We build laser-cutting lines for sheet-metal shops, where cut parts are still sorted off the table by hand.
We need a rail-mounted robot that lifts parts out of the cut sheet and stacks them on pallets, order by order.

1. Volume: twelve a year.
2. Parts: flat, oiled steel, 1 to 12 mm thick, from 100 x 100 mm to 1,000 x 1,000 or 800 x 1,200 mm, at any angle. Payload 100 kg, proved with 125 kg. Neighbouring parts and the skeleton stay on the table.
3. Pace: under 20 s a part, even between the two farthest places.
4. Ten places for EUR pallets (1,200 x 800 x 144 mm) in two rows, up to 800 kg each, with or without one 200 mm collar. Parts too large for a collar go on bare pallets. Fork trucks come from outside the rows.
5. The sheet table, 3,000 x 1,500 mm and 800 mm high, stands beside the rail, 300 mm beyond the last pallet place. It lies 600 to 2,100 mm from the rail's centre line.
6. Space: 13 x 7 m. Nothing above 2.2 m, as the hall crane passes over.
7. No part and no raised arm may fall when power, air or a drive fails.
8. Tools mount to ISO 9409-1-160-6-M10, so that our other grippers fit.
9. Supplies: 400 V three-phase and air at 6 bar. The control cabinet is ours.
10. Floor: concrete, up to 15 mm out of level along the rail.
11. Two shifts in cutting dust, with no greasing by hand.
12. We are a welding and sheet-metal shop. Our mill takes 5.5 m and our press brake 2.2 m.
13. Cost aim: 120,000 euros a set, without cabinet.

# The design

**What the parts and pallets demand**

The heaviest part, 1,000 x 1,000 x 12 mm, weighs 94 kg. I estimate the head at 120 kg and the gripper at 60 kg, so 280 kg hangs at the end of the reach. With pallet centres 1,930 mm from the rail's centre line, a collar's outer wall is at 2,510 mm. A gripper 540 mm wide must then reach 2,240 mm either side.

**Design decisions**

1. **A low column on a floor track.** A bridge over both rows needs two raised runways, and posts in the fork trucks' way. One track between the rows needs neither, and one drive moves it, where a bridge this wide needs one on each side. The highest point, the hood with the lift fully up, is at 1,915 mm.

2. **A boom that slides as well as its head.** On a fixed boom the head needs 2 x 2,240 mm of stroke, plus 840 mm between its buffer holders and 180 mm for buffers. That is 5,500 mm, with no margin on the mill, and it always hangs over both rows. A 3,280 mm boom sliding 1,195 mm each way, with 2,260 mm of head stroke on it, reaches at least 2,275 mm before a switch trips. The price is a second drive and a larger roll moment.

3. **Roll moment sets the guides.** At full reach, 280 kg at 2.36 m and a boom of about 300 kg at 1.2 m give 10 kN m.
   - Track: rails 300 mm apart see a 33 kN couple. With weight and forward overhang the worst size 45 block carries about 31 kN, against a rating of 140 kN.
   - Lift: its rack holds it 224 mm right of the middle, so with the arm out to the left the 8.5 kN of weight adds 1.9 kN m to the 9.8 kN m there. Blocks 423 mm apart in height take 11.7 / 0.423 = 28 kN sideways, 14 kN each. This load reverses, and a milled shoulder backs a block one way only. Two 8 mm dowels therefore pin each block, at 14,000 / (2 x 50) = 140 MPa in shear.
   - Boom: the 100 x 300 x 6 mm tube bends 0.26 mm under 100 kg at 2,025 mm from its last block (I = 49.8 x 10⁶ mm⁴). Its twist lowers the part by about 0.5 mm more, as the turning axis lies 0.7 m ahead of the tube.

4. **A track that is held down.** The moving 1.6 t steadies the track with 15.7 kN x 0.385 m = 6 kN m, less than the 10 kN m that tips it. The track's own weight of about 2.1 t makes up the difference, but leaves little for a hard stop. Each of the twenty feet therefore takes two M16 floor anchors. Rail beams are 120 x 120 x 6 mm hollow section on ties at most 1,100 mm apart.

5. **Two track sections of 4,876 mm.** They fit the mill and equal 388 rack teeth, so the rack's screw holes repeat in each section. Rails come in butted lengths of at most 2,438 mm.

6. **Rack drives throughout.** A belt could move the column, but nearly 10 m of it would stretch under 1.6 t at every start and stop. Racks butt to any length.

| Axis | Motor, ratio | Rated force | Speed | Needed |
|---|---|---|---|---|
| Travel | 5 kW, 8:1 | 3.0 kN | 1.57 m/s | 2.4 kN for 1.6 t at 1.5 m/s² |
| Lift | 5 kW, 35:1 | 13 kN | 0.36 m/s | 8.5 kN of weight |
| Boom | 1.5 kW, 10:1 | 1.5 kN | 0.94 m/s | 1.3 kN: 580 kg at 1.5 m/s², plus the head's push as its 280 kg gain 1.5 m/s² more |
| Head | as boom | 1.5 kN | 0.94 m/s | less than the boom |

   The lift's forces follow from torque x ratio x 0.95 / pinion radius: 15.9 x 35 x 0.95 / 0.0405 = 13 kN.

7. **The lift holds without its drive.** Two spring-applied brakes grip the rails. Either holds 10 kN, against 8.5 kN, or 8.7 kN with the test load. They can hold even if a gearbox or pinion breaks, which a motor brake can't, but the motor's encoder doesn't see such a break, and the lift would fall up to 0.7 m to its lower switch. A reader on the lift therefore takes its height from a magnetic tape on the mast, and the safety controller shuts the brakes once this differs by 5 mm from the motor's encoder. If they grip 0.1 s later, a lift that was going down at 0.36 m/s has fallen 0.13 m and reached 1.65 m/s. Both brakes then slow its 870 kg at (20 - 8.5) / 0.87 = 13 m/s², which takes another 0.10 m. The whole drop, about 0.24 m, is to be tested with a 100 kg part.

8. **Sixty-four cups, each lowered on its own.** A magnet or one large vacuum pad would also take the neighbours. Here only the cups over the part go down; the rest stay 40 mm higher. At a pitch of 42 mm, four 32 mm cups span 74 mm and fit a 100 mm part. At -60 kPa all of them hold 64 x 804 mm² x 0.06 = 3.1 kN. With a friction of 0.5, (3.1 - 1.0) x 0.5 = 1 kN remains sideways; a stop at the travel drive's peak force, 45 x 8 / 0.95 / 0.04 = 9.5 kN with the gearbox's losses helping, needs 0.59 kN. The head's drive could stop far harder, at 4.3 kN / 280 kg = 15 m/s², which needs 1.5 kN, so the amplifiers limit the motors of head and boom to 6.3 N m. With the gearbox's losses helping, 6.3 x 10 / 0.95 / 0.03 = 2.2 kN then stops the head at 7.9 m/s², which needs 0.8 kN. If column and head stop this hard at once, the part needs √(0.59² + 0.79²) = 0.99 kN, which leaves the small cups no margin. Two 90 mm cups help with large parts: they add 2 x 6,362 mm² x 0.06 x 0.5 = 0.38 kN sideways. Lift and turning drive may stop at the same moment, which this sum leaves out; ramps that keep the part on the cups even then must be worked out before release.

9. **Vacuum that stays on.** The cup valves are bistable, the ejectors suck when unpowered, and check valves keep the vacuum when air fails.

10. **A turning head in aluminium.** Each kilogram here acts at 2.36 m, so plate, deck, ribs and the gripper's plates are 6061, while the frames of track, column, lift and boom are S235. A 0.75 kW motor on a hollow 100:1 reducer gives 192 N m. Its peak would be 576 N m, and the reducer takes 270 N m, so the amplifier limits the motor to 3.3 N m when driving (3.3 x 100 x 0.8 = 264 N m) and to 2.1 N m when braking (2.1 x 100 / 0.8 = 263 N m). The largest sheet and the gripper have about 18.5 kg m², so they gain 10 rad/s². A crossed-roller ring takes the tilt. Air, 24 V and bus pass through a rotary union, and a turned C45 flange has the ISO face.

11. **Stands open to the trucks.** Folded 5 mm sides carry each pallet on 60 mm of ledge. At the open end only friction would stop them from leaning, so each has a 10 mm foot there with an M12 floor anchor, under the ledge and out of the trucks' way. With 800 kg, half of a side's 3.9 kN acts 108 mm from the wall. These 0.21 kN m bend the foot, 120 mm long, at 105 MPa, and the folded edge above it at about 170 MPa. A pitch of 1,100 mm leaves 100 mm between neighbouring 1,000 mm parts.

12. **Lines in energy chains.** Each motor has one hybrid cable. Four energy chains carry the lines, and none bends a cable tighter than 7.5 diameters. Three electric pumps grease all blocks and racks.

**Making twelve a year**

- Track, mast, lift and boom: sawn hollow section, flat bar and laser-cut plate, welded. Rail seats and shoulders are milled afterwards, and the strip under the height tape is skimmed with them, so welding distortion is cut away. Castings would need patterns that twelve sets don't repay.
- Covers, trays, stands: laser-cut and folded. The longest fold is 1,930 mm; the boom's tray is therefore made in two lengths.
- Head plates: routed, then drilled in a jig.
- Valve manifolds: sawn from an extrusion with three galleries, which avoids 380 mm deep drilling.
- Guides, racks, gearboxes, motors, buffers, cylinders and valves: bought.

**Assembly and service**

1. Dowel, bolt and level the track sections; fit troughs, rails, rack and blocks, then end plates and buffers.
2. Fit carriage and travel drive, lower the mast over the drive, dowel and bolt it.
3. Fit lift rails, height tape and brakes, then the lift frame. Once it runs true, ream and pin its blocks, and shim the height reader to 1 mm from its tape.
4. Build the boom aside with its front plate, set it on the lift's ledges and bolt it from behind.
5. Add head, turning drive, gripper and covers; anchor the stands. Each energy chain goes in with its own axis.

The boom's end plates unscrew, so worn blocks slide off. The lift rests on its lower stop while its motor is changed. A panel with two handles opens the column.

**Check against the brief**

| Need | Verdict |
|---|---|
| 1 Volume | Met: the only special tools are drilling jigs and the extrusion die for the manifolds |
| 2 Parts, payload | Met at rest: the small cups hold 3.1 kN against 1.23 kN with 125 kg, four fit a 100 mm part, and those beside it stay 40 mm higher. Not shown for stops of all axes at once; 125 kg to be tested |
| 3 Under 20 s | About 18 s at worst: 12.5 s travel, 4 s lifting, 1.5 s gripping; to be tested |
| 4 Pallets | Ten places; ledge at 84 MPa with 800 kg, feet at the open end at 105 MPa and the folded edges above them at about 170 MPa, all below S235's yield of 235 MPa; free end and corner guides to be tested |
| 5 Sheet table | Met: 735 mm of travel to spare beyond it |
| 6 Space | Met: 11.8 m long with the largest part, 3.14 m to the wider side, 1.92 m high |
| 7 Failures | The rail brakes hold the lift if power or air fails. Missed if its motor loses torque: no signal in the model shuts them before the lower switch, so the amplifier's fault must trip the safety controller too. Missed if its gearbox or pinion breaks: it falls about 0.24 m before they stop it. That needs a second braked motor with its own gearbox and pinion to hold the lift, or the buyer's answer on this drop, which isn't in yet. Missed too if a failed drive runs onto its buffers at full speed: a heavy part slides off. To be tested: the lift's fall, brake stops of boom and head with a part, and how long the vacuum lasts without air. As the shut brakes then keep the part aloft, leakage and the vacuum store it calls for must be worked out first |
| 8 Tool face | Met: six M10 on a 160 mm circle, 100 mm pilot; this gripper's cup unit comes off first, to reach the screws |
| 9 Supplies | Met: 400 V motors and 6 bar air, which a booster raises to 20 bar for the rail brakes |
| 10 Floor | Met: feet extend 23 mm |
| 11 Greasing | Met, apart from changing cartridges: the pumps feed all 16 blocks and four rack brushes. Life in two shifts of dust isn't shown; it must be worked out for blocks, racks and gearboxes from their mean loads |
| 12 Machines | Met: 4,876 mm milled, 1,930 mm folded |
| 13 Cost | Not costed: prices and shop hours must be added up against the 120,000 euros; one track, welded stock sections and butted rail lengths serve it |

**Weak spots, still open**

- A 1 mm sheet 1,200 mm long sags about 20 mm at its ends. Whether it lands straight on its pile is to be tested.
- On an empty pallet the gripper's box dips 46 mm into the collar, so small parts in the lowest layers stay about 100 mm from its walls. At the two places farthest from the sheet table, the column's travel ends 67 mm past the pallet's middle, and the gap to the end wall is 150 mm. The buyer must be asked whether piles may stand so far in.
- Running onto the track buffers at full speed means 1.57² / (2 x 0.048) = 26 m/s², and a heavy part would slide off the cups. So it would at the buffers of boom and head, with 0.94² / (2 x 0.025) = 18 m/s². The cups hold 100 kg up to 1 kN / 100 kg = 10 m/s², so the safety controller must brake a runaway column to well below √(2 x 10 x 0.048) = 0.98 m/s before its buffers, and boom or head to well below 0.7 m/s, as a buffer's peak force exceeds its mean. Still to be worked out are how the controller reads each axis' speed safely, and how far ahead of the buffers it must cut in, from the response of amplifiers and motor brakes. The cell must be fenced, with truck gates that stop the robot when opened; where they stand depends on the hall's truck lanes and the robot's stopping distance.
- Between ties the track can give up to about 0.8 mm. How far that shifts a part at full reach has to be worked out.

The model that follows doesn't yet have the braking ahead of the buffers, the rail brakes' trip on an amplifier's fault or the truck gates. The braking, for which the overtravel switches trip too late, holds up its release for manufacture, and so do that trip, the ramps for stops of all axes at once and the buyer's answer on the lift's drop. The fence and its gates must work before the robot first runs.

design.py (build123d, millimetres) builds the pieces and their assembly, and ends with product, the parts list, where each made piece names the folder of its shop programs. Its other words: bodies: what moves as one, the first standing still; joins: how the copies of a body hold; joints: a tree, each at 0 in the pose drawn; stops: copies that meet at the end of a range; couples: gears, screws, belts and cables; cables: drawn only; order: each copy with the way it comes from, and how far; show: about six seconds of the product at work; stands: false if it is held, hung or bolted down; mounted: what a wall, door or bench holds; yearly: how many are made in a year; spec: the ratings, loads, sizes and flows of such a product; turn: leaves its place by turning; drives: what moves each axis; tools: tool points with their payload; unit: two parts of one bought reducer or screw; tolerances: datums, sizes and fits that matter, by piece. Part 1 of 6:

FILE: design.py
"""Rail-mounted sorting robot for laser-cut parts: floor track, travelling column, lifting telescopic boom, turning suction head, and ten pallet stands."""

import math
from collections import defaultdict, namedtuple
from dataclasses import dataclass, replace
from functools import cache
from itertools import cycle, pairwise

from build123d import *


LEFT, RIGHT, FRONT, BACK, DOWN, UP = (-1, 0, 0), (1, 0, 0), (0, -1, 0), (0, 1, 0), (0, 0, -1), (0, 0, 1)
SIDES = (-1, 1)
GROUND = 0.2  # taken off both faces of a carriage plate
SHOULDER = 4  # milled off a welded seat, which leaves a shoulder of that height for its rail or rack
LANE, FLOAT = 3, 1  # depth of the runner blocks' milled lanes; side room of the blocks that follow those on the master rail
CLAMP_HOLE, CLAMP_SINK = 6.6, (14, 6)  # for the screws that hold a weldment's plate on the mill's table
PLAY = 0.05  # a side, between the parts of a bought unit that run in each other
LEAD_IN = 0.8  # chamfer of seats and shaft ends
PRESS = 0.04  # how much a pinion's bore is under its shaft; it goes on warm
PLATE = 25 - 2 * GROUND  # the carriage plates, ground on both faces

# ---------------------------------------------------------------- catalogue sizes

PITCH = {3: 0.5, 4: 0.7, 5: 0.8, 6: 1, 8: 1.25, 10: 1.5, 12: 1.75, 16: 2, 24: 3}
CLEARANCE = {3: 3.2, 4: 4.5, 5: 5.5, 6: 6.6, 8: 9, 10: 11, 12: 13.5, 16: 17.5, 24: 26}
TAP_DRILL = {3: 2.5, 4: 3.3, 5: 4.2, 6: 5, 8: 6.8, 10: 8.5, 12: 10.2, 16: 14, 24: 21}
CAP_HEAD = {3: (5.5, 2.5), 4: (7, 3), 5: (8.5, 4), 6: (10, 5), 8: (13, 6), 10: (16, 8), 12: (18, 10), 16: (24, 14)}  # ISO 4762: diameter, key
PIPE_THREAD = (13.157, 1.337)  # G1/4 to ISO 228: diameter, pitch
BUTTON_HEAD = {4: (7.6, 2.5), 5: (9.5, 3), 6: (10.5, 4), 10: (17.5, 6)}  # ISO 7380: diameter, key
NUT = {5: (8, 4.7), 16: (24, 14.8), 24: (36, 21.5)}  # ISO 4032: across flats, height
WASHER = {8: (8.4, 16, 1.6), 12: (13, 24, 2.5)}  # ISO 7089: bore, outside, thickness
CLINCH = {5: (8.7, 2, 6.4), 6: (11, 4, 8.7)}  # self-clinching nuts: diameter, height, shank
CAP, BUTTON = "ISO4762", "ISO7380"  # classes 12.9 and 10.9; screws, nuts and dowels are set with locking compound

# roller rail guides to ISO 12090-1; block_holes: along and across the rail
Guide = namedtuple("Guide", "width height screw sink sink_depth block_width block_height block_length block_holes block_screw block_thread rail_screw_length pitch")
GUIDE_45 = Guide(45, 38, 12, 20, 17, 86, 70, 167, (80, 60), 10, 17, 35, 105)
GUIDE_35 = Guide(34, 29, 8, 14, 12, 70, 55, 138, (72, 50), 8, 12, 30, 80)
GUIDE_30 = Guide(28, 26, 8, 14, 12, 60, 45, 110, (40, 40), 8, 12, 25, 80)
BLOCK_PIN, BLOCK_PIN_PRESS, BLOCK_PIN_DEPTH, PULL_THREAD = (8, 32), 0.01, 12, (5, 8)  # ISO 8735 pull dowels: size, what m6 adds to it, depth in a runner block, thread for the puller
PINS_ALONG = {GUIDE_45: [], GUIDE_35: [s * GUIDE_35.block_holes[0] / 2 for s in SIDES], GUIDE_30: [0]}  # on a block's middle line, from its centre
RAIL_BRAKE = GUIDE_35._replace(block_length=150, block_holes=(60, 44))  # each of two holds 10 kN; lift and load weigh 8.5 kN

# square racks with their pinions; line: pitch line above the rack's back; hole: screws above the back
Mesh = namedtuple("Mesh", "module size line hole screw screw_length sink_depth rack_teeth pinion_teeth")
X_MESH = Mesh(4, 39, 35, 12, 8, 45, 9, 97, 20)  # four lengths to a track section
Z_MESH = Mesh(3, 29, 26, 9, 8, 35, 9, 94, 27)
Y_MESH = Mesh(2, 24, 22, 8, 6, 30, 7, 393, 30)
BACKLASH, PRESSURE_ANGLE, RACK_PITCH = 0.15, 20, 125

# servo motors with IEC 60072 flanges, each with brake and multiturn encoder; clamp: the screw of the hub that grips the shaft
Motor = namedtuple("Motor", "size length pilot circle screw screw_length shaft shaft_length clamp clamp_length")
BIG_MOTOR = Motor(142, 300, 130, 165, 10, 30, 32, 58, 8, 25)
Y_MOTOR = Motor(87, 200, 80, 100, 6, 25, 19, 40, 6, 20)
C_MOTOR = Motor(80, 170, 70, 90, 5, 25, 16, 35, 5, 16)
MOTOR_FLANGE, MOTOR_PILOT, PLUG_D, PLUG_RISE, PLUG_LENGTH, PLUG_BACK = 12, 3, 24, 22, 45, 25

# planetary gearboxes with tapped faces; reach: from that face to the shaft's end; peak: the most that they pass, N m
Gearbox = namedtuple("Gearbox", "d length pilot circle screw screw_length shaft reach ratio peak")
X_GEARBOX = Gearbox(140, 170, 100, 120, 10, 35, 40, 112, 8, 600)
Z_GEARBOX = Gearbox(140, 131, 100, 120, 10, 35, 40, 95, 35, 600)  # right-angle; length: to the input axis
Y_GEARBOX = Gearbox(90, 85, 65, 80, 6, 25, 22, 82, 10, 130)  # boom and head make 0.94 m/s each, and 1.88 m/s together
Z_INPUT, ADAPTER = 135, 25  # from the Z output axis to its motor's face; the motor adapters' thickness

# flanges that carry a gearbox; they swing about a dowel to set the mesh, and the dowel takes the thrust; pivot: its size and its distance from the shaft
Flange = namedtuple("Flange", "length width thickness screw screw_length holes window pivot")
BIG_FLANGE = Flange(204, 142, 20, 12, 40, (176, 90), 142, (12, 40, 88))
Y_FLANGE = Flange(126, 150, 15, 8, 35, (70, 122), 94, (6, 30, 55))

# hydraulic buffers, which take a run-in at full speed with the rated load; nose: the body ahead of the lock ring; rod: with its cap
Shock = namedtuple("Shock", "d pitch nose body rod cap ring stroke joules")
X_SHOCK = Shock(45, 1.5, 20, 140, 75, (25, 12), 57, 48, 1360)  # two at each end; the column brings 2,000 J
Y_SHOCK = Shock(25, 1.5, 82, 109, 33, (20, 8), 32, 25, 340)  # the boom brings 280 J, the head 140 J
Z_SHOCK = Shock(33, 1.5, 37, 110, 38, (25, 8), 40, 30, 650)  # under the lift
HOLDER, HOLDER_AXIS, HOLDER_HOLES = (50, 40, 52), 34, (28, 22)  # the block that carries a boom buffer
BUFFER_REACH = Y_SHOCK.nose + Y_SHOCK.rod - HOLDER[0] / 2  # from a holder's middle to its buffer's cap

PUMP, PUMP_OUTLETS, PUMP_SOCKET = (110, 165, 95), [(20 * k, z) for z in (25, 55) for k in range(-2, 3)], (0, 80)  # grease pumps; what leaves their lower end
GREASE_D, GREASE_PORT = 4, 10  # the lines; a runner block's top port, from its end
BRUSH_D, BRUSH_FELT, BRUSH_STEM, BRUSH_PRESS, SHORT_BRUSH, LONG_BRUSH = 20, 24, (10, 28), 0.5, 42, 68  # felts that grease the racks

CHAIN_BAND, CHAIN_BAR, CHAIN_INSET, CHAIN_END, CHAIN_SINK = 12, 3, 4, 20, 6  # energy chains: side band, cross bar, its inset, end screws from the end, their counterbore
HUB_Z, HUB_SLIT = MOTOR_PILOT + 2, 2  # a gearbox's clamping hub: its mouth from the motor's face, and its slit
SUN_GEAR = (12, 8)  # diameter, and how far it enters the planet carrier
SWITCH_D, SHORT_SWITCH, LONG_SWITCH, SWITCH_TAIL = 12, 26, 47, 9  # inductive switches M12x1: they sense steel at 4 mm, and are set to about 2 by their lock nuts
OVERTRAVEL, X_OVERTRAVEL = 10, 40  # how far ahead of its buffer a switch trips
SWITCH_CAM, TRACK_CAM_HEIGHT, BOOM_CAM_HEIGHT = (60, 20), 28, 32
GROMMET, GROMMET_WALL = (104, 36), 2  # the window in a tray that takes a slot grommet, and passes an M23 plug
DOG, DOG_LENGTH, DOG_HOLES = 40, 48, 22
BUFFER_LENGTH, LIFT_BUFFER_D, BUFFER_STUD = 50, 45, 10  # the lift's upper buffer, where its weight helps to stop it

# ---------------------------------------------------------------- pose

TRACK_Y = -700  # the joint of the two track sections
COLUMN_Y = 1230  # the mast's face
BOOM_X, BOOM_Z = -850, 1295  # the boom's middle
HEAD_X = -1930  # the C axis

# ---------------------------------------------------------------- track

SECTION = 4876  # 388 teeth of the rack
SECTION_FLANGE_T, SECTION_FLANGE_STOCK, SECTION_FLANGE_HALF, SECTION_FLANGE_FOOT = 20, 25, 360, 8  # faced after welding
TUBE_LENGTH = SECTION - 2 * SECTION_FLANGE_T
TRACK_HALF, TRACK_TOP = 310, 215
TIE_Z, TIE_T, TIE_WIDTH, TIE_HALF = 15, 20, 175, 440
TIE_WAIST, TIE_WAIST_HALF = 350, 220  # wider under the beams, where the boom's roll moment bends it
FOOT_PITCH, END_TIE = 1100, 205
TIES = [*(FOOT_PITCH * (k + 0.5) - SECTION / 2 for k in range(4)), SECTION / 2 - END_TIE]  # along a section, from its middle
BED_Z = TIE_Z + TIE_T
BEAM, BEAM_WALL = 120, 6
SIDE_WIDTH, SIDE_HEIGHT, SILL_HEIGHT, SIDE_WALL = 100, 120, 50, 3
SEAT_WIDTH, SEAT_X, SEAT_T = 130, 140, 21
HALF_LENGTH = SECTION / 2 - 2  # the seats come in two lengths a section
X_RAIL_X = 150
X_RAIL_LENGTH, X_RAIL_END_GAP = SECTION / 2, 6  # a length on each seat, butted; the outer ones stop short of the end plates
X_RAIL_Z = BED_Z + BEAM + SEAT_T
X_RAIL_HOLES = [GUIDE_45.pitch * k for k in range(-11, 12)]  # along a seat
X_RACK_HOLES = [RACK_PITCH * (k + 0.5) for k in range(-5, 5)]  # along a length
X_RACK_JOINTS = [X_MESH.rack_teeth * k - 31 for k in range(-3, 5)]  # where the lengths butt, in teeth from the sections' joint, which one of them bridges
X_RACK_ENDS, X_RACK_SHORT = (65, 30), 0.1  # teeth of the front and the rear length; what each end falls short of its pitch
X_RACK_LINE = -69  # the pitch line
FOOT_X, FOOT_THREAD, FOOT_TOP, FOOT_HEXAGON, FOOT_PLATE, FOOT_PLATE_T = 385, 24, 140, 20, (100, 160), 10
FOOT_ANCHORS, ANCHOR_ACCESS = 94, 36  # the tie is open over each anchor, for the drill, the nut and its socket
BUSH_D, BUSH_HEIGHT, BUSH_CHAMFER = 45, 40, 1.5
GUSSET_T, GUSSET_LENGTH, GUSSET_Y = 8, 120, 75
TROUGH_HALF, TROUGH_HEIGHT, TROUGH_T = 63, 115, 2
TROUGH_PITCH = SECTION / 4  # troughs and decks come in four lengths a section, cut across a 1250 sheet
TROUGH_LENGTH = TROUGH_PITCH - 2
TIE_HOLES = [s * (TROUGH_PITCH - FOOT_PITCH) for s in (-1, 1)]  # so that the four lengths share their holes
GLIDE_FOOT, GLIDE_SCREW_Y, GLIDE_ACCESS = 4, (-480, 480), 14  # the deck that the chain glides on, over the feed lines
SPLICE_X, SPLICE_Z, SPLICE_DOWEL, SPLICE_DOWEL_Z = 335, (50, 115, 185), 16, 150
END_EAR_HALF, EARTH_X = 38, 120
SHOCK_X, SHOCK_Z = 295, 231
CONNECTOR, CONNECTOR_ENTRY = (170, 70, 66), (104, 20, 15)  # size; the mouth for the leads

# ---------------------------------------------------------------- column: y from the mast's face, z from the floor

COLUMN_HALF, COLUMN_DEPTH, COLUMN_BOTTOM, COLUMN_TOP = 340, 650, 247, 1900
COVER_T, CAP_T, CAP_SKIRT = 2, 4, 90
SLOT_X, SLOT_Z = 331, (495, 1860)
COVER_SCREW_Y, COVER_SCREW_Z, CORNER_SCREW_Z, SKIRT_SCREW_Y, PANEL_SCREW_X = (30, 300, 570), 1831, 1875, (120, 300, 480), (-220, 0, 220)
CARRIAGE_Z = X_RAIL_Z + GUIDE_45.block_height
CARRIAGE_TOP = CARRIAGE_Z + PLATE
X_BLOCK_Y, X_PINION_Y, X_BRUSH_Y = (98, 495), 185, 299
X_DOG, X_DOG_Y, X_DOG_HOLES, X_SWITCH_AT = (40, 60, 25), (50, 530), 32, (235, 590)
EAR_NOTCH = (SHOCK_X - END_EAR_HALF - 4, 568, SHOCK_Z + END_EAR_HALF + 4)  # lets the column's back pass over the rear buffers
MAST_FACE_HALF, MAST_FACE_T = 230, 21  # under the rails
MAST_HALF, MAST_DEPTH, MAST_WALL = 212, 330, 12
MAST_TOP = COLUMN_TOP - CAP_T
MAST_FOOT_HALF, MAST_FOOT_DEPTH, MAST_FOOT_WINDOW = 275, 360, (384, 44, 310)
MAST_FOOT_T, MAST_FOOT_STOCK = 22, 25  # faced after welding
HEEL_Y, HEEL_HEIGHT = 550, 400  # the foot's legs and their gussets reach over the rear runner blocks
MAST_Z = CARRIAGE_TOP + MAST_FOOT_T
MAST_BOLT_X, MAST_BOLT_Y, MAST_DOWEL_Y = 247, (60, 190, 320, 520), 255
FOOT_CLAMP_Y, FACE_CLAMP_X, FACE_CLAMP_Z = (125, 420), 100, (500, 1500)  # clamping holes
MAST_RIB_Z, MAST_RIB_HOLE = (950, 1420, MAST_TOP - MAST_WALL), 180
MAST_DOOR = (300, 340, 860)  # width, sill and head of the opening to the X drive
Z_RAIL_X, Z_RAIL_LENGTH, Z_RAIL_MIDDLE = 160, 1640, 1070
Z_RAIL_HOLES = [GUIDE_35.pitch * k for k in range(-10, 11)]
Z_RACK_LINE, Z_RACK_MIDDLE, Z_RACK_HOLES, Z_RACK_PIN = 224, 1185, [RACK_PITCH * k for k in range(-3, 4)], (8, 40, 60)  # its one dowel: size, and place along it
STOP_X, STOP_Y, STOP_HALF, STOP_T, STOP_Z = 275, -26, 23, 25, (610, 1834)
BUFFER_RISE = (Z_SHOCK.nose + Z_SHOCK.rod - STOP_T, BUFFER_LENGTH)  # how far the lower and the upper buffer stand off their stop blocks
STOP_HEEL, STOP_ROOT = 60, 140  # where the block narrows for the energy chain, and where it ends
CABLE_RISER_Y, CABLE_CLAMP, CABLE_CLAMP_Z = 392, (180, 70, 30), 885
COLUMN_BOX, COLUMN_BOX_AT = (400, 120, 300), (130, 1500)  # size; x of its middle and z of its underside
COLUMN_PUMP_AT = (150, 1060)
CHAIN_NOTCH, PANEL_NOTCH = (65, 595), (68, 335)  # half width and end of the X chain's way out through carriage and panel
HANDLE, HANDLE_AT, PANEL_PIN = (128, 14, 50), (230, 1150), (6, 20, 150, 12)  # holes, bar and height; x and z; the pins' size, x and depth

# ---------------------------------------------------------------- lift: y from the mast's face, z from the boom's middle

BOOM_Y = -533
LIFT_HALF, LIFT_BOTTOM, LIFT_TOP, WEB_T = 385, -275, 305, 15
LIFT_BACK = LANE - GUIDE_35.block_height
BACK_CLAMP_X, BACK_CLAMP_Z = 70, (-245, 270)  # clamping holes
Z_BLOCK_Z, Z_BRAKE_Z, Z_PINION_Z, Z_BRUSH_Z, Z_DOG_Z = (-198, 225), 70, -60, -174, (-175, 172)
TRIP = [DOG / 2 + rise + OVERTRAVEL for rise in BUFFER_RISE]  # from a dog's middle to its switch
Z_SWITCH_Z = [z + s * trip for s, z, trip in zip(SIDES, Z_DOG_Z, TRIP)]
Y_BLOCK_X = 330  # on the lift and on the head
FRONT_PLATE_Z, BOOM_SWITCH_AT, BOOM_HOLDER_X, BOOM_BRUSH_X = (-183, 160), (300, -10), 355, 78
WEB_BOTTOM, WEB_SETBACK, WEB_WINDOW, WEB_WINDOW_Z = -205, 3, 230, -25  # the drives come out through the window
WEB_FLANGE, LEDGE, WEB_SCREW_Z = (45, 22), 8, (-140, -65, 10, 85)  # the front plate lands on the flanges' ledges, and is screwed from behind
LIFT_DECK_T, LIFT_DECK_FRONT, LIFT_FLOOR_Z = 12, -386, -197  # two decks close the carriage to a box against the boom's roll moment
HAND_HOLE, TRAY_HAND_HOLE, LEAD_HOLE_X, LEAD_HOLE_Y = ((400, 170), (10, -245)), ((260, 150), (80, -255)), (-205, 100, 205), -103
TRAY_ARM, TRAY_ARM_Y = (980, 40, 60), -350
ARM_Z, ARM_T, ARM_NECK, ARM_SHOULDER, ARM_HOLES = 60, 25, 84, 24, 50
LIFT_CABLE_Z, LIFT_WINDOW = 115, (88, 36)
HEIGHT_READER, HEIGHT_READER_AT, READER_SPACER = (25, 60, 28), (70, -150), 17  # the lift's second encoder: size, x and z, and the spacer that brings it to 1 mm from its tape
HEIGHT_TAPE, HEIGHT_TAPE_Z = (800, 10, 2), 1090  # on the mast's face, which is skimmed there; its middle, from the floor
LIFT_BOX, LIFT_BOX_AT = (36, 140, 52), (-305, 93)  # size; y of its middle and z of its underside
BRAKE_VALVE, BRAKE_VALVE_AT, LIFT_PUMP_AT = (150, 60, 80), (295, -335), (-290, 50)
TRAY_Z, TRAY_T = 162, 3
LIFT_TRAY_X, LIFT_TRAY_FRONT, LIFT_TRAY_WALL, LIFT_TRAY_STEP = (-1430, 500), -450, 230, 150
LIFT_TRAY_SCREW_Y, LIFT_TRAY_WINDOW_X = (-380, -290, -200), 322
GUARD_HALF, GUARD_FRONT, GUARD_LIP = 510, -185, 20

# ---------------------------------------------------------------- boom: from its middle

BOOM_LENGTH, BOOM_HEIGHT, BOOM_DEPTH, BOOM_WALL, BOOM_END_T = 3280, 300, 100, 6, 15
STRIP_T, RAIL_STRIP, RACK_STRIP = 14, (1600, -15, 20), (2430, -28, -3)  # length, and edges from the rail's middle or the pitch line; two lengths under a rail
RAIL_BASE = BOOM_DEPTH / 2 + STRIP_T
BLOCK_FACE = RAIL_BASE + GUIDE_30.block_height
Y_RAIL_Z, Y_RAIL_LENGTH = 130, 3270
Y_RAIL_HOLES = [GUIDE_30.pitch * (k + 0.5) for k in range(-10, 10)]  # along a strip
Y_RACK_LINE, Y_RACK_HOLES, HEAD_RACK_X = 40, [RACK_PITCH * (k + 0.5) for k in range(-10, 10)], -405
BUFFER_Z, END_LIP, END_EAR, END_EAR_Z, END_HOLE = 77, 35, 85, (23, 40, 94), 50
BULKHEAD_T, BULKHEAD_HOLE, END_SCREW_Y = 20, 54, 28  # the end plates unscrew, so that the runner blocks slide off
PAD, PAD_X, PAD_SCREW_Y = (50, 70), (-1550, -800, -50, 170, 1050, 1550), 20
TRAY_JOINT = 60  # the boom's tray is folded in two lengths
BOOM_TRAY_Y, BOOM_TRAY_LIP, BOOM_TRAY_WALL, TONGUE, TONGUE_WIDTH = (-67, 78), 183, 215, 1895, 40
ANCHOR_X, ANCHOR_TOP = (715, 790), 288  # the raised part of a tray's wall that holds the chain
BOOM_BOX, BOOM_BOX_X = (130, 38, 115), 865
SHELF_END, SHELF_FRONT, SHELF_FOOT, SHELF_SCREW_X, SHELF_SCREW_Y = 930, -72, -6, (-300, 0, 420, 760), -18  # carries the head chain's fixed run
CHAIN_EAR, EAR_RELIEF = 44, 4  # the upright that an end of the head chain is screwed to
FEED_Y, FEED_Z, FEED_TURN_Y = -13, 179, 20  # the lines from the boom's box to that chain, and their turn behind its end
HOOK_X, HOOK_WIDTH, HOOK_Y, HOOK_TOP, HOOK_LEG, HOOK_T = 1622, 34, 63, 280, 42, 5

# ---------------------------------------------------------------- head: x from the C axis, y from the runner blocks' face, z from the boom's middle

C_Y = -592
HEAD_PLATE_X, HEAD_PLATE_Z, HEAD_PLATE_T, HEAD_FOOT = (-568, 505), (-115, 200), 25, (60, -162)
HEAD_WINDOW = (360, 70, -50)  # length, height and middle of the lightening window
HEAD_PINION_X, HEAD_BRUSH_X, HEAD_HOLDER_X, HEAD_SWITCH_Z, HEAD_PUMP_AT = -500, -420, (-450, 390), 50, (345, -40)
HEAD_SWITCH_X = [x + s * (BUFFER_REACH + OVERTRAVEL) for s, x in zip(SIDES, HEAD_HOLDER_X)]
DECK_HALF, DECK_NOSE, DECK_Z, DECK_T, DECK_BORE, DECK_RECESS = 240, 170, 20, 25, 160, 3
DECK_TOP = DECK_Z + DECK_T
CAM_X, CAM = 165, (20, 40, 39)  # the C axis' reference cam and its switch
DECK_WINDOWS = ((300, 60, -95), (300, 220, -290))
RIB_X, RIB_T, RIB_TOP, RIB_TIP, RIB_FLAT = 230, 20, 195, 50, 120
RIB_SCREW_Z, RIB_SCREW_Y, DECK_SCREW_X = (80, 130, 175), (-110, -310, -510, -710), (-170, -60, 60, 170)
HOOD_R, HOOD_BACK, HOOD_BOTTOM, HOOD_TOP, HOOD_T = 450, -137, 13, 323, 2
HOOD_NOTCH, HOOD_CABLE_NOTCH = (244, 202), (-430, -390, 280)
FLOOR_T, LUG, LUG_T, LUG_Y, COVER_LUG_Y = 3, 30, 10, (-190, -560), -420
MOTOR_COVER_FRONT, MOTOR_COVER_STEP, MOTOR_COVER_Z, MOTOR_COVER_SHOULDER, MOTOR_COVER_WIDTH = -457, -167, (-115, 17, 197), 135, 118
DUCT_X, DUCT_Y, DUCT_HEIGHT, DUCT_MOUTH = (-560, -375), (-76, 2), 50, -435  # the front wall ends at the mouth
DRIVER_END, DRIVER_BACK, DRIVER_WALL, DRIVER_SCREW_X = 780, 30, 25, (-340, -60, 210, 480)  # carries the chain's moving run and its bend
HEAD_BOX, HEAD_BOX_AT = (120, 40, 60), (80, 105)  # size; x of its middle and z of its underside
RING = (90, 150, 210, 25)  # crossed-roller ring RU148: bore, race, outside, width
RING_CIRCLES, RING_HOLES, RING_SEAT = (112, 187), 12, RING[2] + 0.1
RING_Z = DECK_TOP - DECK_RECESS
REDUCER_D, REDUCER_FLANGE, REDUCER_CIRCLE, REDUCER_HEIGHT, REDUCER_OUTPUT, REDUCER_INPUT, REDUCER_RATIO = 230, (272, 15), 252, 125, 134, (170, 80), 100
C_BORE, C_NECK, C_SPIGOT = 60, 140, 8
UNION, UNION_Z, UNION_FLANGE, UNION_CIRCLE, UNION_SHAFT, UNION_PILOT = (64, 100), 10, (94, 8), 80, 40, 5  # the rotary union with its slip ring
TORQUE_ARM, TORQUE_ARM_X = (50, 2), (-100, -72, 25)  # width and thickness; its foot's end, its web and its tip
TOOL_FLANGE, TOOL_CIRCLE, TOOL_PILOT, TOOL_PILOT_DEPTH = (200, 24), 160, 100, 8  # ISO 9409-1-160-6-M10
TOOL_Z = -43

# ---------------------------------------------------------------- gripper: from the middle of the tool flange's face

GRIPPER_X, GRIPPER_Y, SHROUD_Z, SHROUD_T = 270, 260, (-222, 6), 2
SHROUD_SEAM = 220  # where shroud and back panel meet
TAB_X, TAB_BOTTOM, TAB_SCREW_X, TAB_SCREW_Z = (-195, -53), -270, (-165, -127), -250
GRIPPER_PLATE_T, CUP_PLATE_Z = 15, -205
POST, POST_X, SHROUD_SCREW_Z = (30, 40), 205, (-38, -144)  # the posts
CUP_PITCH, CUP_ROWS, CUP_D, CUP_HEIGHT, CUP_LIPS, CUP_STROKE = 42, 8, 32, 26, -332, 40
BIG_CUP_D, BIG_CUP_AT, BIG_CUP_STROKE = 90, (235, 200), 80  # all cups are drawn in, and go out to one plane
CYLINDER_D, CYLINDER_BORE, CYLINDER_THREAD, CYLINDER_ENDS, PORT, STEM_D = 22, 16, 16, 30, 8, 10  # ends: its height less the stroke
SPRING_ROOM, PISTON, VACUUM_TUBE, PILOT_PORT = 14, 8, (6, 4), 7  # under the piston; its thickness; outside and bore; the air port, off the axis
CYLINDER_HEIGHT = CUP_STROKE + CYLINDER_ENDS
CYLINDER_HEAD, PILOT_GROOVE = (24, 10), (12, 16.5, 1.5)  # the hexagon at its top: across flats, height; the air's groove in it: inside, outside, depth
CYLINDER_GASKET, CYLINDER_GASKET_HOLE, GASKET_SEAT = (152, 70, 2), 3.5, (158, 1.6)  # one for eight cylinders; its seat under the manifold, length and depth: 20% squeeze
NIPPLE, NIPPLE_LENGTH = 8, 8  # M8x1: a cup's metal fitting screws onto its stem
ISLAND, ISLAND_BAR_X, ISLAND_BAR_T, ISLAND_SCREW_Y = (380, 80, 28), (-180, 0, 180), 12, 15.5  # a manifold for each two rows of cups
ISLAND_Y = [2 * CUP_PITCH * (k - 1.5) for k in range(4)]
GALLERY, GALLERY_Y, GALLERY_Z, GALLERY_THREAD = 11.8, 31, 11, 11  # extruded at the core size of G1/4: 2 bar in the middle, vacuum on both sides
VALVE, VALVE_Y, VALVE_SOCKET = (20, 35, 24), 18, (8, 5, 6)
VALVE_PEG, VALVE_PEG_AT = (2.4, 3), (7.75, 10)  # it keeps the valve square under its one screw
VALVE_PORT, VALVE_PORT_PITCH = 2.5, 9  # four in a row: 2 bar, cylinder, cup, vacuum
VALVE_GASKET_T, GASKET_RUNG, GASKET_SIDE, GASKET_GROOVE = 1, 7, 3.5, (11, 0.8)  # a ladder with a rung under each two valves; the valve's groove for it: 20% squeeze
PIPE_STUD, FITTING, BLANK = 7, (17, 5, 14), (18, 3)  # a push-in fitting's hexagon, its height, and the length to the hose; a plug's head
BOARD, BOARD_HOLES, BOARD_X, STANDOFF = (140, 66, 1.6), (130, 56), 105, (5.5, 45, 6)  # the standoffs: across flats, height, stud
EJECTOR, EJECTOR_X, NODE, NODE_Y, MANIFOLD, MANIFOLD_Y = (45, 330, 50), 226, (200, 50, 40), 205, (70, 36, 30), -198
SENSOR, SENSOR_HOLE = (60, 22, 40), (-146, -225, 16)

# ---------------------------------------------------------------- stands: from the middle of the floor under one, the open end at -x

STAND_X, STAND_PITCH, STAND_ROW = 1975, 1100, range(-2, 3)
STAND_LENGTH, STAND_WIDTH, STAND_HEIGHT, STAND_T = 1490, 960, 370, 5
STAND_LEDGE, STAND_END_LEDGE, STAND_HEM, STAND_FOOT, STAND_ANCHORS = 140, 95, 30, 70, 700
OPEN_FOOT, OPEN_FOOT_RELIEF = (120, 130, 10), 8  # under each ledge at the open end; its corner clears the fold
PALLET, PALLET_X, PALLET_GAP = (1200, 800, 144), 45, 6  # EN 13698-1
PALLET_BOARD, PALLET_NARROW, PALLET_WIDE = 22, 100, 145
COLLAR_HEIGHT, COLLAR_T, COLLAR_GAP, LINER_T = 200, 20, 32, 4
GUIDE_LEGS, GUIDE_HEIGHT, GUIDE_FLARE, GUIDE_ANGLE = (125, 62), 62, 34, 30
SIGN, SIGN_AT, SIGN_ANGLE, SIGN_T, SIGN_FOOT = (105, 96, 3), (-720, 418), 40, 3, 16
TAG, TAG_AT = (100, 100, 6), (-678, -408)
LOADED = {-1: (-2, -1, 0, 2), 1: (-2, -1, 1)}  # the stands of each row that hold a pallet

# ---------------------------------------------------------------- energy chains

SERVO, CONTROL, SENSOR_LEAD, EARTH, AIR, RIBBON, GREASE = "#e8731a rubber", "black rubber", "black rubber", "#9db82a plastic", "#1b2130 plastic", "#9a9a9a plastic", "#e8e0c0 plastic"
LINES = {"X": (15, SERVO), "Y1": (11, SERVO), "Z": (15, SERVO), "Y2": (11, CONTROL), "C": (11, CONTROL), "air": (12, AIR), "bus": (9, CONTROL)}  # diameter and sheath

# fixed, moving: the two straight runs from the bend's centre; mounts: at each end, whether the end link has threaded inserts, and the side (y) of its carrier;
# shoes: how far the glide shoes of a chain that lies on its side stand out along z. Each radius is 7.5 diameters of the thickest cable, or more
Chain = namedtuple("Chain", "fixed moving radius width height pitch mounts shoes", defaults=(0,))
X_CHAIN_END, X_CHAIN_BEND, X_CHAIN_FIXED = 480, 2970, -690
X_CHAIN = Chain(X_CHAIN_BEND - X_CHAIN_FIXED, X_CHAIN_BEND - COLUMN_Y - X_CHAIN_END, 125, 118, 36, 50, ((False, -1), (False, -1)))
X_CHAIN_Z = BED_Z + TROUGH_T + X_CHAIN.height / 2
X_SPACER = (120, 2 * CHAIN_END, X_CHAIN_Z + 2 * X_CHAIN.radius - X_CHAIN.height / 2 - CARRIAGE_TOP)  # under the moving end
Z_CHAIN_X, Z_CHAIN_BEND, Z_CHAIN_FIXED = 284, 1090, 1300
Z_CHAIN = Chain(Z_CHAIN_FIXED - Z_CHAIN_BEND, BOOM_Z + ARM_Z + CHAIN_END - Z_CHAIN_BEND, 115, 100, 36, 50, ((True, -1), (False, 1)))
BOOM_CHAIN_BEND, BOOM_CHAIN_FIXED, BOOM_CHAIN_END = -1110, 240, 770
BOOM_CHAIN = Chain(BOOM_CHAIN_FIXED - BOOM_CHAIN_BEND, BOOM_X + BOOM_CHAIN_END - BOOM_CHAIN_BEND, 170, 114, 45, 42, ((True, -1), (True, -1)), shoes=4)
HEAD_CHAIN_Y, HEAD_CHAIN_END = -53, -370  # its fixed run on the boom, and its moving end on the head; it lies on its side behind the hood
HEAD_CHAIN = Chain(55, 1165, 85, 72, 28, 42, ((True, -1), (True, 1)), shoes=-4)
HEAD_CHAIN_BEND = HEAD_X - BOOM_X + HEAD_CHAIN_END + HEAD_CHAIN.moving

# ================================================================ features

Drilling = namedtuple("Drilling", "at along d depth thread pitch blind reamed", defaults=(0, 0, False, False))  # thread: tapped depth


def opposite(way):
    return tuple(-v for v in way)


def numbers(vector):
    return tuple(round(v, 3) + 0.0 for v in vector)


def facing(at, way, x=None):
    """A place at a point, whose z axis looks along way."""
    return Location(Plane(at, x_dir=x, z_dir=way))


def spot(place, *point):
    return numbers((place * Pos(*point)).position)


def axis_of(place):
    return numbers(Plane(place).z_dir)


def grid(dx, dy, z=0):
    return [(i * dx / 2, j * dy / 2, z) for i in SIDES for j in SIDES]


def ring(circle, count, z=0, start=0):
    return [(circle / 2 * math.cos(a), circle / 2 * math.sin(a), z) for a in (math.radians(start + 360 * k / count) for k in range(count))]


def plain(d, points, along, depth):
    return [Drilling(p, along, d, depth) for p in points]


def reamed(d, points, along, depth, blind=False):
    return [Drilling(p, along, d, depth, blind=blind, reamed=True) for p in points]


def tapped(m, points, along, depth, blind=False, pitch=None):
    pitch = pitch or PITCH[m]
    return [Drilling(p, along, m, depth + math.ceil(3 * pitch) * blind, depth, pitch, blind) for p in points]


def clamp_holes(points, along, t, sunk=False):
    """In a face that is milled all over they are sunk, so that the cutter passes over the heads."""
    return [Drilling(p, along, *CLAMP_SINK, blind=True) for p in points if sunk] + plain(CLAMP_HOLE, points, along, t)


def core_size(hole):
    """The drill that goes before the tap."""
    return TAP_DRILL[hole.d] if hole.pitch == PITCH.get(hole.d) else round(hole.d - hole.pitch, 1)


@dataclass(frozen=True)
class Screws:
    """A set of like screws, from which the holes of both pieces follow. grip: what the screw passes before its thread takes hold."""

    kind: str
    m: int
    length: int
    grip: float
    spots: tuple

    def on(self, *places):
        return replace(self, spots=tuple(p * s for p in places for s in self.spots))

    def seen_from(self, place):
        return self.on(place.inverse())

    def only(self, part):
        return replace(self, spots=self.spots[part])

    def past(self, spacer):
        return replace(self, grip=self.grip + spacer)

    def clear(self, d=None, skip=0, depth=None):
        return [Drilling(spot(s, 0, 0, -skip), opposite(axis_of(s)), d or CLEARANCE[self.m], depth or self.grip - skip) for s in self.spots]

    def sunk(self, d, depth):
        return self.clear(d, -depth, depth) + self.clear()

    def tapped(self, through=None):
        depth = through or math.ceil(self.length - self.grip + 1.5 * PITCH[self.m])
        return [h for s in self.spots for h in tapped(self.m, [spot(s, 0, 0, -self.grip)], opposite(axis_of(s)), depth, not through)]


def screws(m, length, grip, way, heads, kind=CAP):
    return Screws(kind, m, length, grip, tuple(facing(p, opposite(way)) for p in heads))


def both_sides(m, length, grip, half, points, kind=CAP):
    """Screws that point inward from the planes x = -half and x = +half, at the points (y, z)."""
    return Screws(kind, m, length, grip, tuple(facing((s * half, y, z), (s, 0, 0)) for s in SIDES for y, z in points))


@cache
def drill_shape(d, depth, thread, core, blind):
    point = core / 2 / math.tan(math.radians(59)) * blind
    steps = [(d / 2, thread), (core / 2, thread), (core / 2, depth)] if thread and blind else [(d / 2, depth)]
    section = Face(Wire.make_polygon([(r, 0, z) for r, z in [(0, 0), (d / 2, 0), *steps, (0, depth + point)]]))
    return Solid.revolve(section, 360, Axis.Z)


def drill(holes):
    add([drill_shape(h.d, h.depth, h.thread, core_size(h) if h.thread else h.d, h.blind).moved(facing(h.at, h.along)) for h in holes], mode=Mode.SUBTRACT)


def across(axis, at):
    """The sketch plane square to an axis. Its coordinates are (y, z) for X, (x, z) for Y and (x, y) for Z."""
    return {"X": Plane.YZ.offset(at), "Y": Plane.XZ.offset(-at), "Z": Plane.XY.offset(at)}[axis]


ALONG = {"X": RIGHT, "Y": BACK, "Z": UP}


def slab(x0, x1, y0, y1, z0, z1, mode=Mode.ADD):
    with Locations((x0, y0, z0)):
        Box(x1 - x0, y1 - y0, z1 - z0, align=Align.MIN, mode=mode)


def rod(d, at, along, length, mode=Mode.ADD):
    with Locations(facing(at, along)):
        Cylinder(d / 2, length, align=(Align.CENTER, Align.CENTER, Align.MIN), mode=mode)


def fit_bore(d, at, along, depth):
    """A bore that takes a fit, with the lead-in at its mouth."""
    rod(d, at, along, depth, Mode.SUBTRACT)
    with Locations(facing(at, along)):
        Cone(d / 2 + LEAD_IN, d / 2, LEAD_IN, align=(Align.CENTER, Align.CENTER, Align.MIN), mode=Mode.SUBTRACT)


def plate(axis, lo, hi, corners, radius=0, mode=Mode.ADD):
    with BuildSketch(across(axis, lo)) as outline:
        Polygon(*corners, align=None)
        if radius:
            fillet(outline.vertices(), radius)
    extrude(outline.sketch, hi - lo, dir=ALONG[axis], mode=mode)


def panel(axis, lo, hi, size, at=(0, 0), radius=0, mode=Mode.ADD):
    plate(axis, lo, hi, [(at[0] + i * size[0] / 2, at[1] + j * size[1] / 2) for i, j in ((-1, -1), (1, -1), (1, 1), (-1, 1))], radius, mode)


def window(axis, lo, hi, size, at=(0, 0), radius=8):
    panel(axis, lo, hi, size, at, radius, Mode.SUBTRACT)


def mirrored(half):
    """An outline that is symmetric about its second coordinate's axis, from its right half."""
    return [*half, *((-u, v) for u, v in reversed(half))]


def turned(section, mode=Mode.ADD):
    """A body of revolution about Z from points (diameter, z)."""
    with BuildSketch(Plane.XZ) as outline:
        Polygon(*((d / 2, z) for d, z in section), align=None)
    revolve(outline.sketch.faces(), Axis.Z, mode=mode)


def bent(axis, lo, hi, face, t):
    """A strip of sheet, bent at an inside radius of one thickness. face: the sharp corners of one side; the metal lies to its left."""
    near = [Vector(*p) for p in face]
    normals = [(b - a).normalized().rotate(Axis.Z, 90) for a, b in pairwise(near)]
    far = [p + (m + n) * (t / (1 + m.dot(n))) for p, m, n in zip(near, normals[:1] + normals, normals + normals[-1:])]
    with BuildSketch(across(axis, lo)) as section:
        Polygon(*near, *reversed(far), align=None)
        for p, q, m, n in zip(near[1:], far[1:], normals, normals[1:]):
            outer, inner = (p, q) if m.cross(n).Z > 0 else (q, p)
            fillet(section.vertices().sort_by_distance(inner)[0], t)
            fillet(section.vertices().sort_by_distance(outer)[0], 2 * t)
    extrude(section.sketch, hi - lo, dir=ALONG[axis])


def hollow_section(axis, length, size, wall):
    """Rectangular tube to EN 10219, about its middle."""
    panel(axis, -length / 2, length / 2, size, radius=2 * wall)
    window(axis, -length / 2, length / 2, (size[0] - 2 * wall, size[1] - 2 * wall), radius=wall)


def hexagon(flats, lo, hi, mode=Mode.ADD):
    with BuildSketch(Plane.XY.offset(lo)) as outline:
        RegularPolygon(flats / 2, 6, major_radius=False)
    extrude(outline.sketch, hi - lo, mode=mode)


# ================================================================ standard parts


@cache
def make_screw(kind, m, length):
    head, key = (CAP_HEAD if kind == CAP else BUTTON_HEAD)[m]
    top, lead = m if kind == CAP else 0.55 * m, min(0.12 * m, 0.6)
    crown = [(head, 0.9 * top), (0.9 * head, top)] if kind == CAP else [(head, 0.15 * top), (0.9 * head, 0.4 * top), (0.7 * m + 0.8, top)]
    with BuildPart() as screw:
        turned([(0, -length), (m - 2 * lead, -length), (m, lead - length), (m, 0), (head, 0), *crown, (0, top)])
        hexagon(key, 0.45 * top, top, Mode.SUBTRACT)
    return screw.part


@cache
def make_nut(m):
    flats, height = NUT[m]
    with BuildPart() as nut:
        hexagon(flats, 0, height)
        turned([(m, 0), (flats, 0), (1.2 * flats, 0.15 * height), (1.2 * flats, 0.85 * height), (flats, height), (m, height)], Mode.INTERSECT)
    return nut.part


@cache
def make_washer(m):
    bore, d, t = WASHER[m]
    with BuildPart() as washer:
        turned([(bore, 0), (d, 0), (d, t), (bore, t)])
    return washer.part


@cache
def make_clinch_nut(m):
    d, height, shank = CLINCH[m]
    with BuildPart() as nut:
        turned([(m, -0.9), (shank, -0.9), (shank, 0), (d, 0), (d, height), (m, height)])
    return nut.part


def clinch_holes(row, t):
    """The seats of the self-clinching nuts that a row of screws goes into."""
    return row.clear(CLINCH[row.m][2], row.grip, t)


@cache
def make_slot_grommet():
    """For a window in sheet that lies from z = 0 to TRAY_T."""
    grown = lambda by: (GROMMET[0] + 2 * by, GROMMET[1] + 2 * by)
    with BuildPart() as grommet:
        panel("Z", 0, TRAY_T, GROMMET, radius=8)
        panel("Z", TRAY_T, TRAY_T + GROMMET_WALL, grown(3), radius=11)
        panel("Z", -GROMMET_WALL, 0, grown(0.8), radius=8.8)
        window("Z", -GROMMET_WALL, TRAY_T + GROMMET_WALL, grown(-GROMMET_WALL), radius=8 - GROMMET_WALL)
    return grommet.part


@cache
def make_dowel(d, length):
    with BuildPart() as dowel:
        rod(d, (0, 0, 0), UP, length)
        chamfer(dowel.edges().filter_by(GeomType.CIRCLE), d / 10)
    return dowel.part


@cache
def make_pull_dowel():
    with BuildPart() as dowel:
        add(make_dowel(BLOCK_PIN[0] + BLOCK_PIN_PRESS, BLOCK_PIN[1]))
        drill(tapped(PULL_THREAD[0], [(0, 0, BLOCK_PIN[1])], DOWN, PULL_THREAD[1], True))
    return dowel.part


# ---------------------------------------------------------------- guides: along x, on the plane z = 0


def rail_section(guide, play=0):
    w, h = guide.width / 2 + play, guide.height
    return mirrored([(w, 0), (w, 0.3 * h), (w - 0.12 * h, 0.42 * h), (w - 0.12 * h, 0.6 * h), (w, 0.72 * h), (w, 0.92 * h + play), (w - 0.08 * h, h + play)])


def rail_screws(guide, holes):
    seat = guide.height - guide.sink_depth
    return screws(guide.screw, guide.rail_screw_length, seat, DOWN, [(x, 0, seat) for x in holes])


def block_screws(guide, grip=PLATE):
    length = 5 * math.floor((grip + guide.block_thread - PITCH[guide.block_screw]) / 5)
    return screws(guide.block_screw, length, grip, DOWN, grid(*guide.block_holes, guide.block_height + grip))


def block_holes(guide):
    return tapped(guide.block_screw, grid(*guide.block_holes, guide.block_height), DOWN, guide.block_thread, True)


def block_pins(guide, blocks):
    """On the blocks' top faces. The dowels take the side load both ways; a block's holes come pre-drilled, and are reamed through the plate's once the guide runs true."""
    return [at * Pos(x, 0, guide.block_height) for at in blocks for x in PINS_ALONG[guide]]


def dowel_holes(pins):
    """Through the carriage plate that lies on the blocks."""
    return [h for at in pins for h in reamed(BLOCK_PIN[0], [spot(at, 0, 0, PLATE - LANE)], opposite(axis_of(at)), PLATE - LANE)]


def grease_ports(guide, blocks, ends=(1,)):
    """The port in the top of a return cap of each block."""
    return [at * Pos(end * (guide.block_length / 2 - GREASE_PORT), 0, guide.block_height - 1) for at, end in zip(blocks, cycle(ends))]


def port_holes(ports, d, t):
    """The ways of lines through the plate, t thick, that lies on their ports."""
    return [h for at in ports for h in plain(d + 1, [spot(at, 0, 0, t + 1)], opposite(axis_of(at)), t + 1)]


def rail(guide, length, holes):
    with BuildPart() as part:
        plate("X", -length / 2, length / 2, rail_section(guide))
        drill(rail_screws(guide, holes).sunk(guide.sink, guide.sink_depth))
    return part.part


@cache
def make_block(guide):
    half, body, skirt = guide.block_length / 2, 0.36 * guide.block_length, 0.24 * guide.height
    with BuildPart() as block:
        slab(-body, body, -guide.block_width / 2, guide.block_width / 2, skirt, guide.block_height)
        panel("X", -half, half, (guide.block_width - 2, guide.block_height - skirt - 2), (0, (guide.block_height + skirt) / 2), 3)  # return caps and wipers
        plate("X", -half, half, rail_section(guide, PLAY), mode=Mode.SUBTRACT)
        drill(block_holes(guide) + reamed(BLOCK_PIN[0], [at.position for at in block_pins(guide, [Pos()])], DOWN, BLOCK_PIN_DEPTH + 1, True))
    return block.part


@cache
def make_rail_brake():
    """Springs shut its jaws on the rail, and air at the port in its top opens them."""
    half, skirt, top = RAIL_BRAKE.block_length / 2, 0.24 * RAIL_BRAKE.height, RAIL_BRAKE.block_height
    with BuildPart() as brake:
        panel("X", -half, half, (RAIL_BRAKE.block_width, top - skirt), (0, (top + skirt) / 2), 2)
        plate("X", -half, half, rail_section(RAIL_BRAKE, PLAY), mode=Mode.SUBTRACT)
        drill(block_holes(RAIL_BRAKE))
    return brake.part


# ---------------------------------------------------------------- racks: along x, the pitch line at y = 0, the seat at z = size


def pitch_radius(mesh):
    return mesh.module * mesh.pinion_teeth / 2


def rack_length(mesh):
    return mesh.rack_teeth * math.pi * mesh.module


def rack_screws(mesh, holes):
    return screws(mesh.screw, mesh.screw_length, mesh.size - mesh.sink_depth, UP, [(x, mesh.hole - mesh.line, mesh.sink_depth) for x in holes])


def rack(mesh, holes, pin_holes=(), short=0):
    """Each end lies in the middle of a gap, so that lengths butt at their pitch."""
    m, pitch, half, lean = mesh.module, math.pi * mesh.module, rack_length(mesh) / 2, math.tan(math.radians(PRESSURE_ANGLE))
    tip, root = pitch / 4 - m * lean, pitch / 4 + 1.25 * m * lean
    teeth = [((k + 0.5) * pitch - half + u, v) for k in range(mesh.rack_teeth) for u, v in ((-root, -1.25 * m), (-tip, m), (tip, m), (root, -1.25 * m))]
    with BuildPart() as part:
        end = half - short
        plate("Z", 0, mesh.size, [(end, -mesh.line), (end, -1.25 * m), *reversed(teeth), (-end, -1.25 * m), (-end, -mesh.line)])
        drill(rack_screws(mesh, holes).sunk(CAP_HEAD[mesh.screw][0] + 1, mesh.sink_depth) + list(pin_holes))
    return part.part


# ---------------------------------------------------------------- drives: the gearbox's face at z = 0, its shaft along +z, the rack on the -y side


def key_size(unit):
    """Width of the DIN 6885 key, and its height above the shaft."""
    return {40: (12, 3), 32: (10, 3), 22: (6, 2.5), 19: (6, 2.5), 16: (5, 2)}[unit.shaft]


@cache
def make_pinion(mesh, gearbox):
    r, z, m = pitch_radius(mesh), mesh.pinion_teeth, mesh.module
    base, root, tip = r * math.cos(math.radians(PRESSURE_ANGLE)), r - 1.25 * m, r + m
    roll = lambda radius: math.tan(a := math.acos(min(base / radius, 1))) - a
    half = lambda radius: (math.pi * m / 2 - BACKLASH) / (2 * r) + roll(r) - roll(radius)
    polar = lambda radius, angle: (radius * math.sin(angle), -radius * math.cos(angle))
    radii = [base + (tip - base) * f for f in (0, 0.1, 0.3, 0.6, 1)]
    with BuildPart() as pinion:
        with BuildSketch(Plane.XY.offset(gearbox.reach - mesh.size)):
            with BuildLine():
                for a in (2 * math.pi * k / z for k in range(z)):
                    for s in SIDES:
                        Spline(*(polar(q, a + s * half(q)) for q in radii))
                        Line(polar(root, a + s * half(base)), polar(base, a + s * half(base)))
                    Line(polar(tip, a - half(tip)), polar(tip, a + half(tip)))
                    Line(polar(root, a + half(base)), polar(root, a + 2 * math.pi / z - half(base)))
            make_face()
            Circle((gearbox.shaft - PRESS) / 2, mode=Mode.SUBTRACT)
            Rectangle(key_size(gearbox)[0], gearbox.shaft / 2 + key_size(gearbox)[1] + 0.3, align=(Align.CENTER, Align.MIN), mode=Mode.SUBTRACT)
        extrude(amount=mesh.size, dir=UP)
    return pinion.part


def rotor_section(motor, play=0):
    """Shaft, magnet drum, brake disc and encoder disc."""
    d, drum, n = motor.shaft + 2 * play, 0.52 * motor.size + 2 * play, -motor.length
    discs = [(drum, 0.12, 0.62), (1.2 * drum, 0.72, 0.76), (0.7 * drum, 0.9, 0.92)]
    steps = [p for size, a, b in discs for p in ((d, a * n + play), (size, a * n + play), (size, b * n - play), (d, b * n - play))]
    return [(0, motor.shaft_length), (d - 2 * LEAD_IN, motor.shaft_length), (d, motor.shaft_length - LEAD_IN), *steps[:-1], (0, steps[-1][1])]


def motor_screws(motor):
    return screws(motor.screw, motor.screw_length, MOTOR_FLANGE, UP, ring(motor.circle, 4, -MOTOR_FLANGE, 45))


def plug_mouth(motor):
    return 0, motor.size / 2 + PLUG_RISE, PLUG_BACK + PLUG_LENGTH - motor.length

@cache
def make_motor(motor):
    corner = motor.circle / math.sqrt(2)
    with BuildPart() as case:
        panel("Z", -motor.length, 0, (motor.size, motor.size), radius=5)
        with BuildSketch(Plane.XY.offset(-MOTOR_FLANGE)):  # flutes that let a key reach the screws
            with GridLocations(corner + 12, corner + 12, 2, 2):
                RectangleRounded(2 * motor.screw + 14, 2 * motor.screw + 14, motor.screw)
        extrude(amount=-motor.length, mode=Mode.SUBTRACT)
        rod(motor.pilot, (0, 0, 0), UP, MOTOR_PILOT)
        rod(PLUG_D - 2, (0, 0, PLUG_BACK - motor.length), BACK, motor.size / 2 + PLUG_RISE)
        rod(PLUG_D, plug_mouth(motor), DOWN, PLUG_LENGTH + PLUG_D / 2)  # keyed M23 plug for power, brake and encoder
        turned(rotor_section(motor, PLAY), Mode.SUBTRACT)
        drill(motor_screws(motor).clear())
    return case.part


@cache
def make_rotor(motor):
    width, height = key_size(motor)
    with BuildPart() as rotor:
        turned(rotor_section(motor))
        slab(-width / 2, width / 2, 0, motor.shaft / 2 + height, MOTOR_PILOT + 5, motor.shaft_length - 3)
    return rotor.part


def gearbox_screws(gearbox, flange):
    return screws(gearbox.screw, gearbox.screw_length, flange.thickness, DOWN, ring(gearbox.circle, 4, flange.thickness, 45))


def flange_screws(flange):
    washer = WASHER[flange.screw][2]
    return screws(flange.screw, flange.screw_length, flange.thickness + washer, UP, grid(*flange.holes, -washer))


def flange_seat(flange, place, t):
    """The threads and the dowel's hole in the plate, t thick, that a drive goes on."""
    d, _, x = flange.pivot
    return flange_screws(flange).on(place).tapped(t) + reamed(d, [spot(place, x, 0, flange.thickness)], axis_of(place), t)


def pivot_hole(flange):
    d, _, x = flange.pivot
    return reamed(d, [(x, 0, 0)], UP, flange.thickness)


def flange_holes(gearbox, flange):
    return gearbox_screws(gearbox, flange).clear() + plain(flange.screw + 2, grid(*flange.holes, flange.thickness), DOWN, flange.thickness)


def hub_size(motor):
    return motor.shaft + 14


def hub_collar(motor):
    """Diameter and length."""
    return motor.shaft + 6 * motor.clamp, 2 * motor.clamp + 4


def hub_screw(motor):
    """Draws the slit of the hub shut, on the side away from the key."""
    m = motor.clamp
    return screws(m, motor.clamp_length, m + HUB_SLIT / 2, LEFT, [(m, -motor.shaft / 2 - m - 2, HUB_Z + hub_collar(motor)[1] / 2)])


def hub_thread(motor):
    return hub_screw(motor).tapped(3 * motor.clamp + 2)


def hub_access(motor, place=Location()):
    """The way for the hub's screw and its key."""
    return hub_screw(motor).on(place).clear(CAP_HEAD[motor.clamp][0] + 1, -motor.size, motor.size)


def motor_seat(motor, place, depth):
    """Cuts the pilot, the room for the clamping hub and the way to its screw into a gearbox whose motor stands at place."""
    (collar, length), at, way = hub_collar(motor), spot(place, 0, 0, 0), axis_of(place)
    rod(motor.pilot + 2 * PLAY, at, way, MOTOR_PILOT + 1, Mode.SUBTRACT)
    rod(collar + 2, at, way, HUB_Z + length + 1, Mode.SUBTRACT)
    rod(hub_size(motor) + 2 * PLAY, at, way, depth, Mode.SUBTRACT)
    drill(hub_access(motor, place))


def carrier_depth(gearbox):
    return gearbox.length + 30 if gearbox is Z_GEARBOX else 0.45 * gearbox.length


def output_section(gearbox, play=0):
    """Shaft and planet carrier."""
    d, drum = gearbox.shaft + 2 * play, 0.7 * gearbox.d + 2 * play
    return [(0, gearbox.reach), (d - 2 * LEAD_IN, gearbox.reach), (d, gearbox.reach - LEAD_IN), (d, play - 10), (drum, play - 10), (drum, -carrier_depth(gearbox) - play), (0, -carrier_depth(gearbox) - play)]


def motor_place(gearbox):
    return facing((0, -Z_INPUT, -gearbox.length), BACK, RIGHT) if gearbox is Z_GEARBOX else Pos(0, 0, -gearbox.length)


def input_length(gearbox):
    return (Z_INPUT - 0.35 * gearbox.d if gearbox is Z_GEARBOX else gearbox.length - carrier_depth(gearbox)) - 1


def gearbox_holes(gearbox, motor, flange):
    return gearbox_screws(gearbox, flange).tapped() + motor_screws(motor).on(motor_place(gearbox)).tapped()


@cache
def make_gearbox(gearbox, motor, flange):
    half, z = motor.size / 2, -gearbox.length
    with BuildPart() as case:
        rod(gearbox.d - 1, (0, 0, 0), DOWN, gearbox.length - 1)
        rod(gearbox.pilot - PLAY, (0, 0, 0), UP, flange.thickness)
        chamfer(case.edges(Select.LAST).filter_by(GeomType.CIRCLE).sort_by(Axis.Z)[-1], LEAD_IN)
        if gearbox is Z_GEARBOX:
            panel("Y", -Z_INPUT, half, (motor.size, motor.size), (0, z), 5)
        else:
            panel("Z", z, z + ADAPTER + 5, (motor.size + 4, motor.size + 4), radius=5)
        turned(output_section(gearbox, PLAY), Mode.SUBTRACT)
        motor_seat(motor, motor_place(gearbox), input_length(gearbox) + 8)
        drill(gearbox_holes(gearbox, motor, flange))
    return case.part


@cache
def make_gearbox_output(gearbox, mesh):
    width, height = key_size(gearbox)
    with BuildPart() as shaft:
        turned(output_section(gearbox))
        slab(-width / 2, width / 2, 0, gearbox.shaft / 2 + height, gearbox.reach - mesh.size + 2, gearbox.reach - 2)
        if gearbox is not Z_GEARBOX:
            rod(SUN_GEAR[0] + 1, (0, 0, -carrier_depth(gearbox)), UP, SUN_GEAR[1], Mode.SUBTRACT)
    return shaft.part


@cache
def make_gearbox_input(motor, length, in_line=False):
    """The keyed clamping hub on the motor's shaft."""
    (width, height), (collar, collar_length), bore = key_size(motor), hub_collar(motor), motor.shaft_length + 1
    with BuildPart() as hub:
        rod(hub_size(motor), (0, 0, HUB_Z), UP, length - HUB_Z)
        rod(collar, (0, 0, HUB_Z), UP, collar_length)
        rod(motor.shaft, (0, 0, 0), UP, bore, Mode.SUBTRACT)
        slab(-width / 2, width / 2, 0, motor.shaft / 2 + height + 0.3, 0, bore, Mode.SUBTRACT)
        slab(-HUB_SLIT / 2, HUB_SLIT / 2, -collar, 0, 0, bore, Mode.SUBTRACT)
        drill(hub_access(motor) + hub_screw(motor).clear() + hub_thread(motor))
        if in_line:
            rod(SUN_GEAR[0], (0, 0, length), UP, SUN_GEAR[1])
    return hub.part


def drive_flange(gearbox, flange):
    with BuildPart() as part:
        panel("Z", 0, flange.thickness, (flange.length, flange.width))
        fit_bore(gearbox.pilot, (0, 0, 0), UP, flange.thickness)
        drill(flange_holes(gearbox, flange) + pivot_hole(flange))
    return part.part


@cache
def make_large_drive_flange():
    return drive_flange(X_GEARBOX, BIG_FLANGE)


@cache
def make_small_drive_flange():
    return drive_flange(Y_GEARBOX, Y_FLANGE)


def drive_opening(flange, place):
    """Opens a carriage plate for the pinion and the gearbox's screw heads."""
    rod(flange.window, spot(place, 0, 0, flange.thickness), axis_of(place), 25, Mode.SUBTRACT)


# ---------------------------------------------------------------- energy chains: the bend about z, the fixed run at y = -radius


def chain_screws(chain, end, length, carrier):
    """The two screws at the fixed (0) or moving (1) end: through the carrier into inserts, or through the end link into the carrier."""
    (inserts, side), x, y = chain.mounts[end], chain[end] - CHAIN_END, SIDES[end] * chain.radius
    holes = [k * (chain.width - CHAIN_BAND) / 2 for k in SIDES]
    if inserts:
        return screws(5, length, carrier, (0, -side, 0), [(x, y + side * (chain.height / 2 + carrier), z) for z in holes])
    return screws(5, length, chain.height - CHAIN_SINK, (0, side, 0), [(x, y - side * (chain.height / 2 - CHAIN_SINK), z) for z in holes])


def chain_holes(chain, end):
    row = chain_screws(chain, end, 20, 0)
    return row.tapped(22) if chain.mounts[end][0] else row.sunk(9.5, CHAIN_SINK)
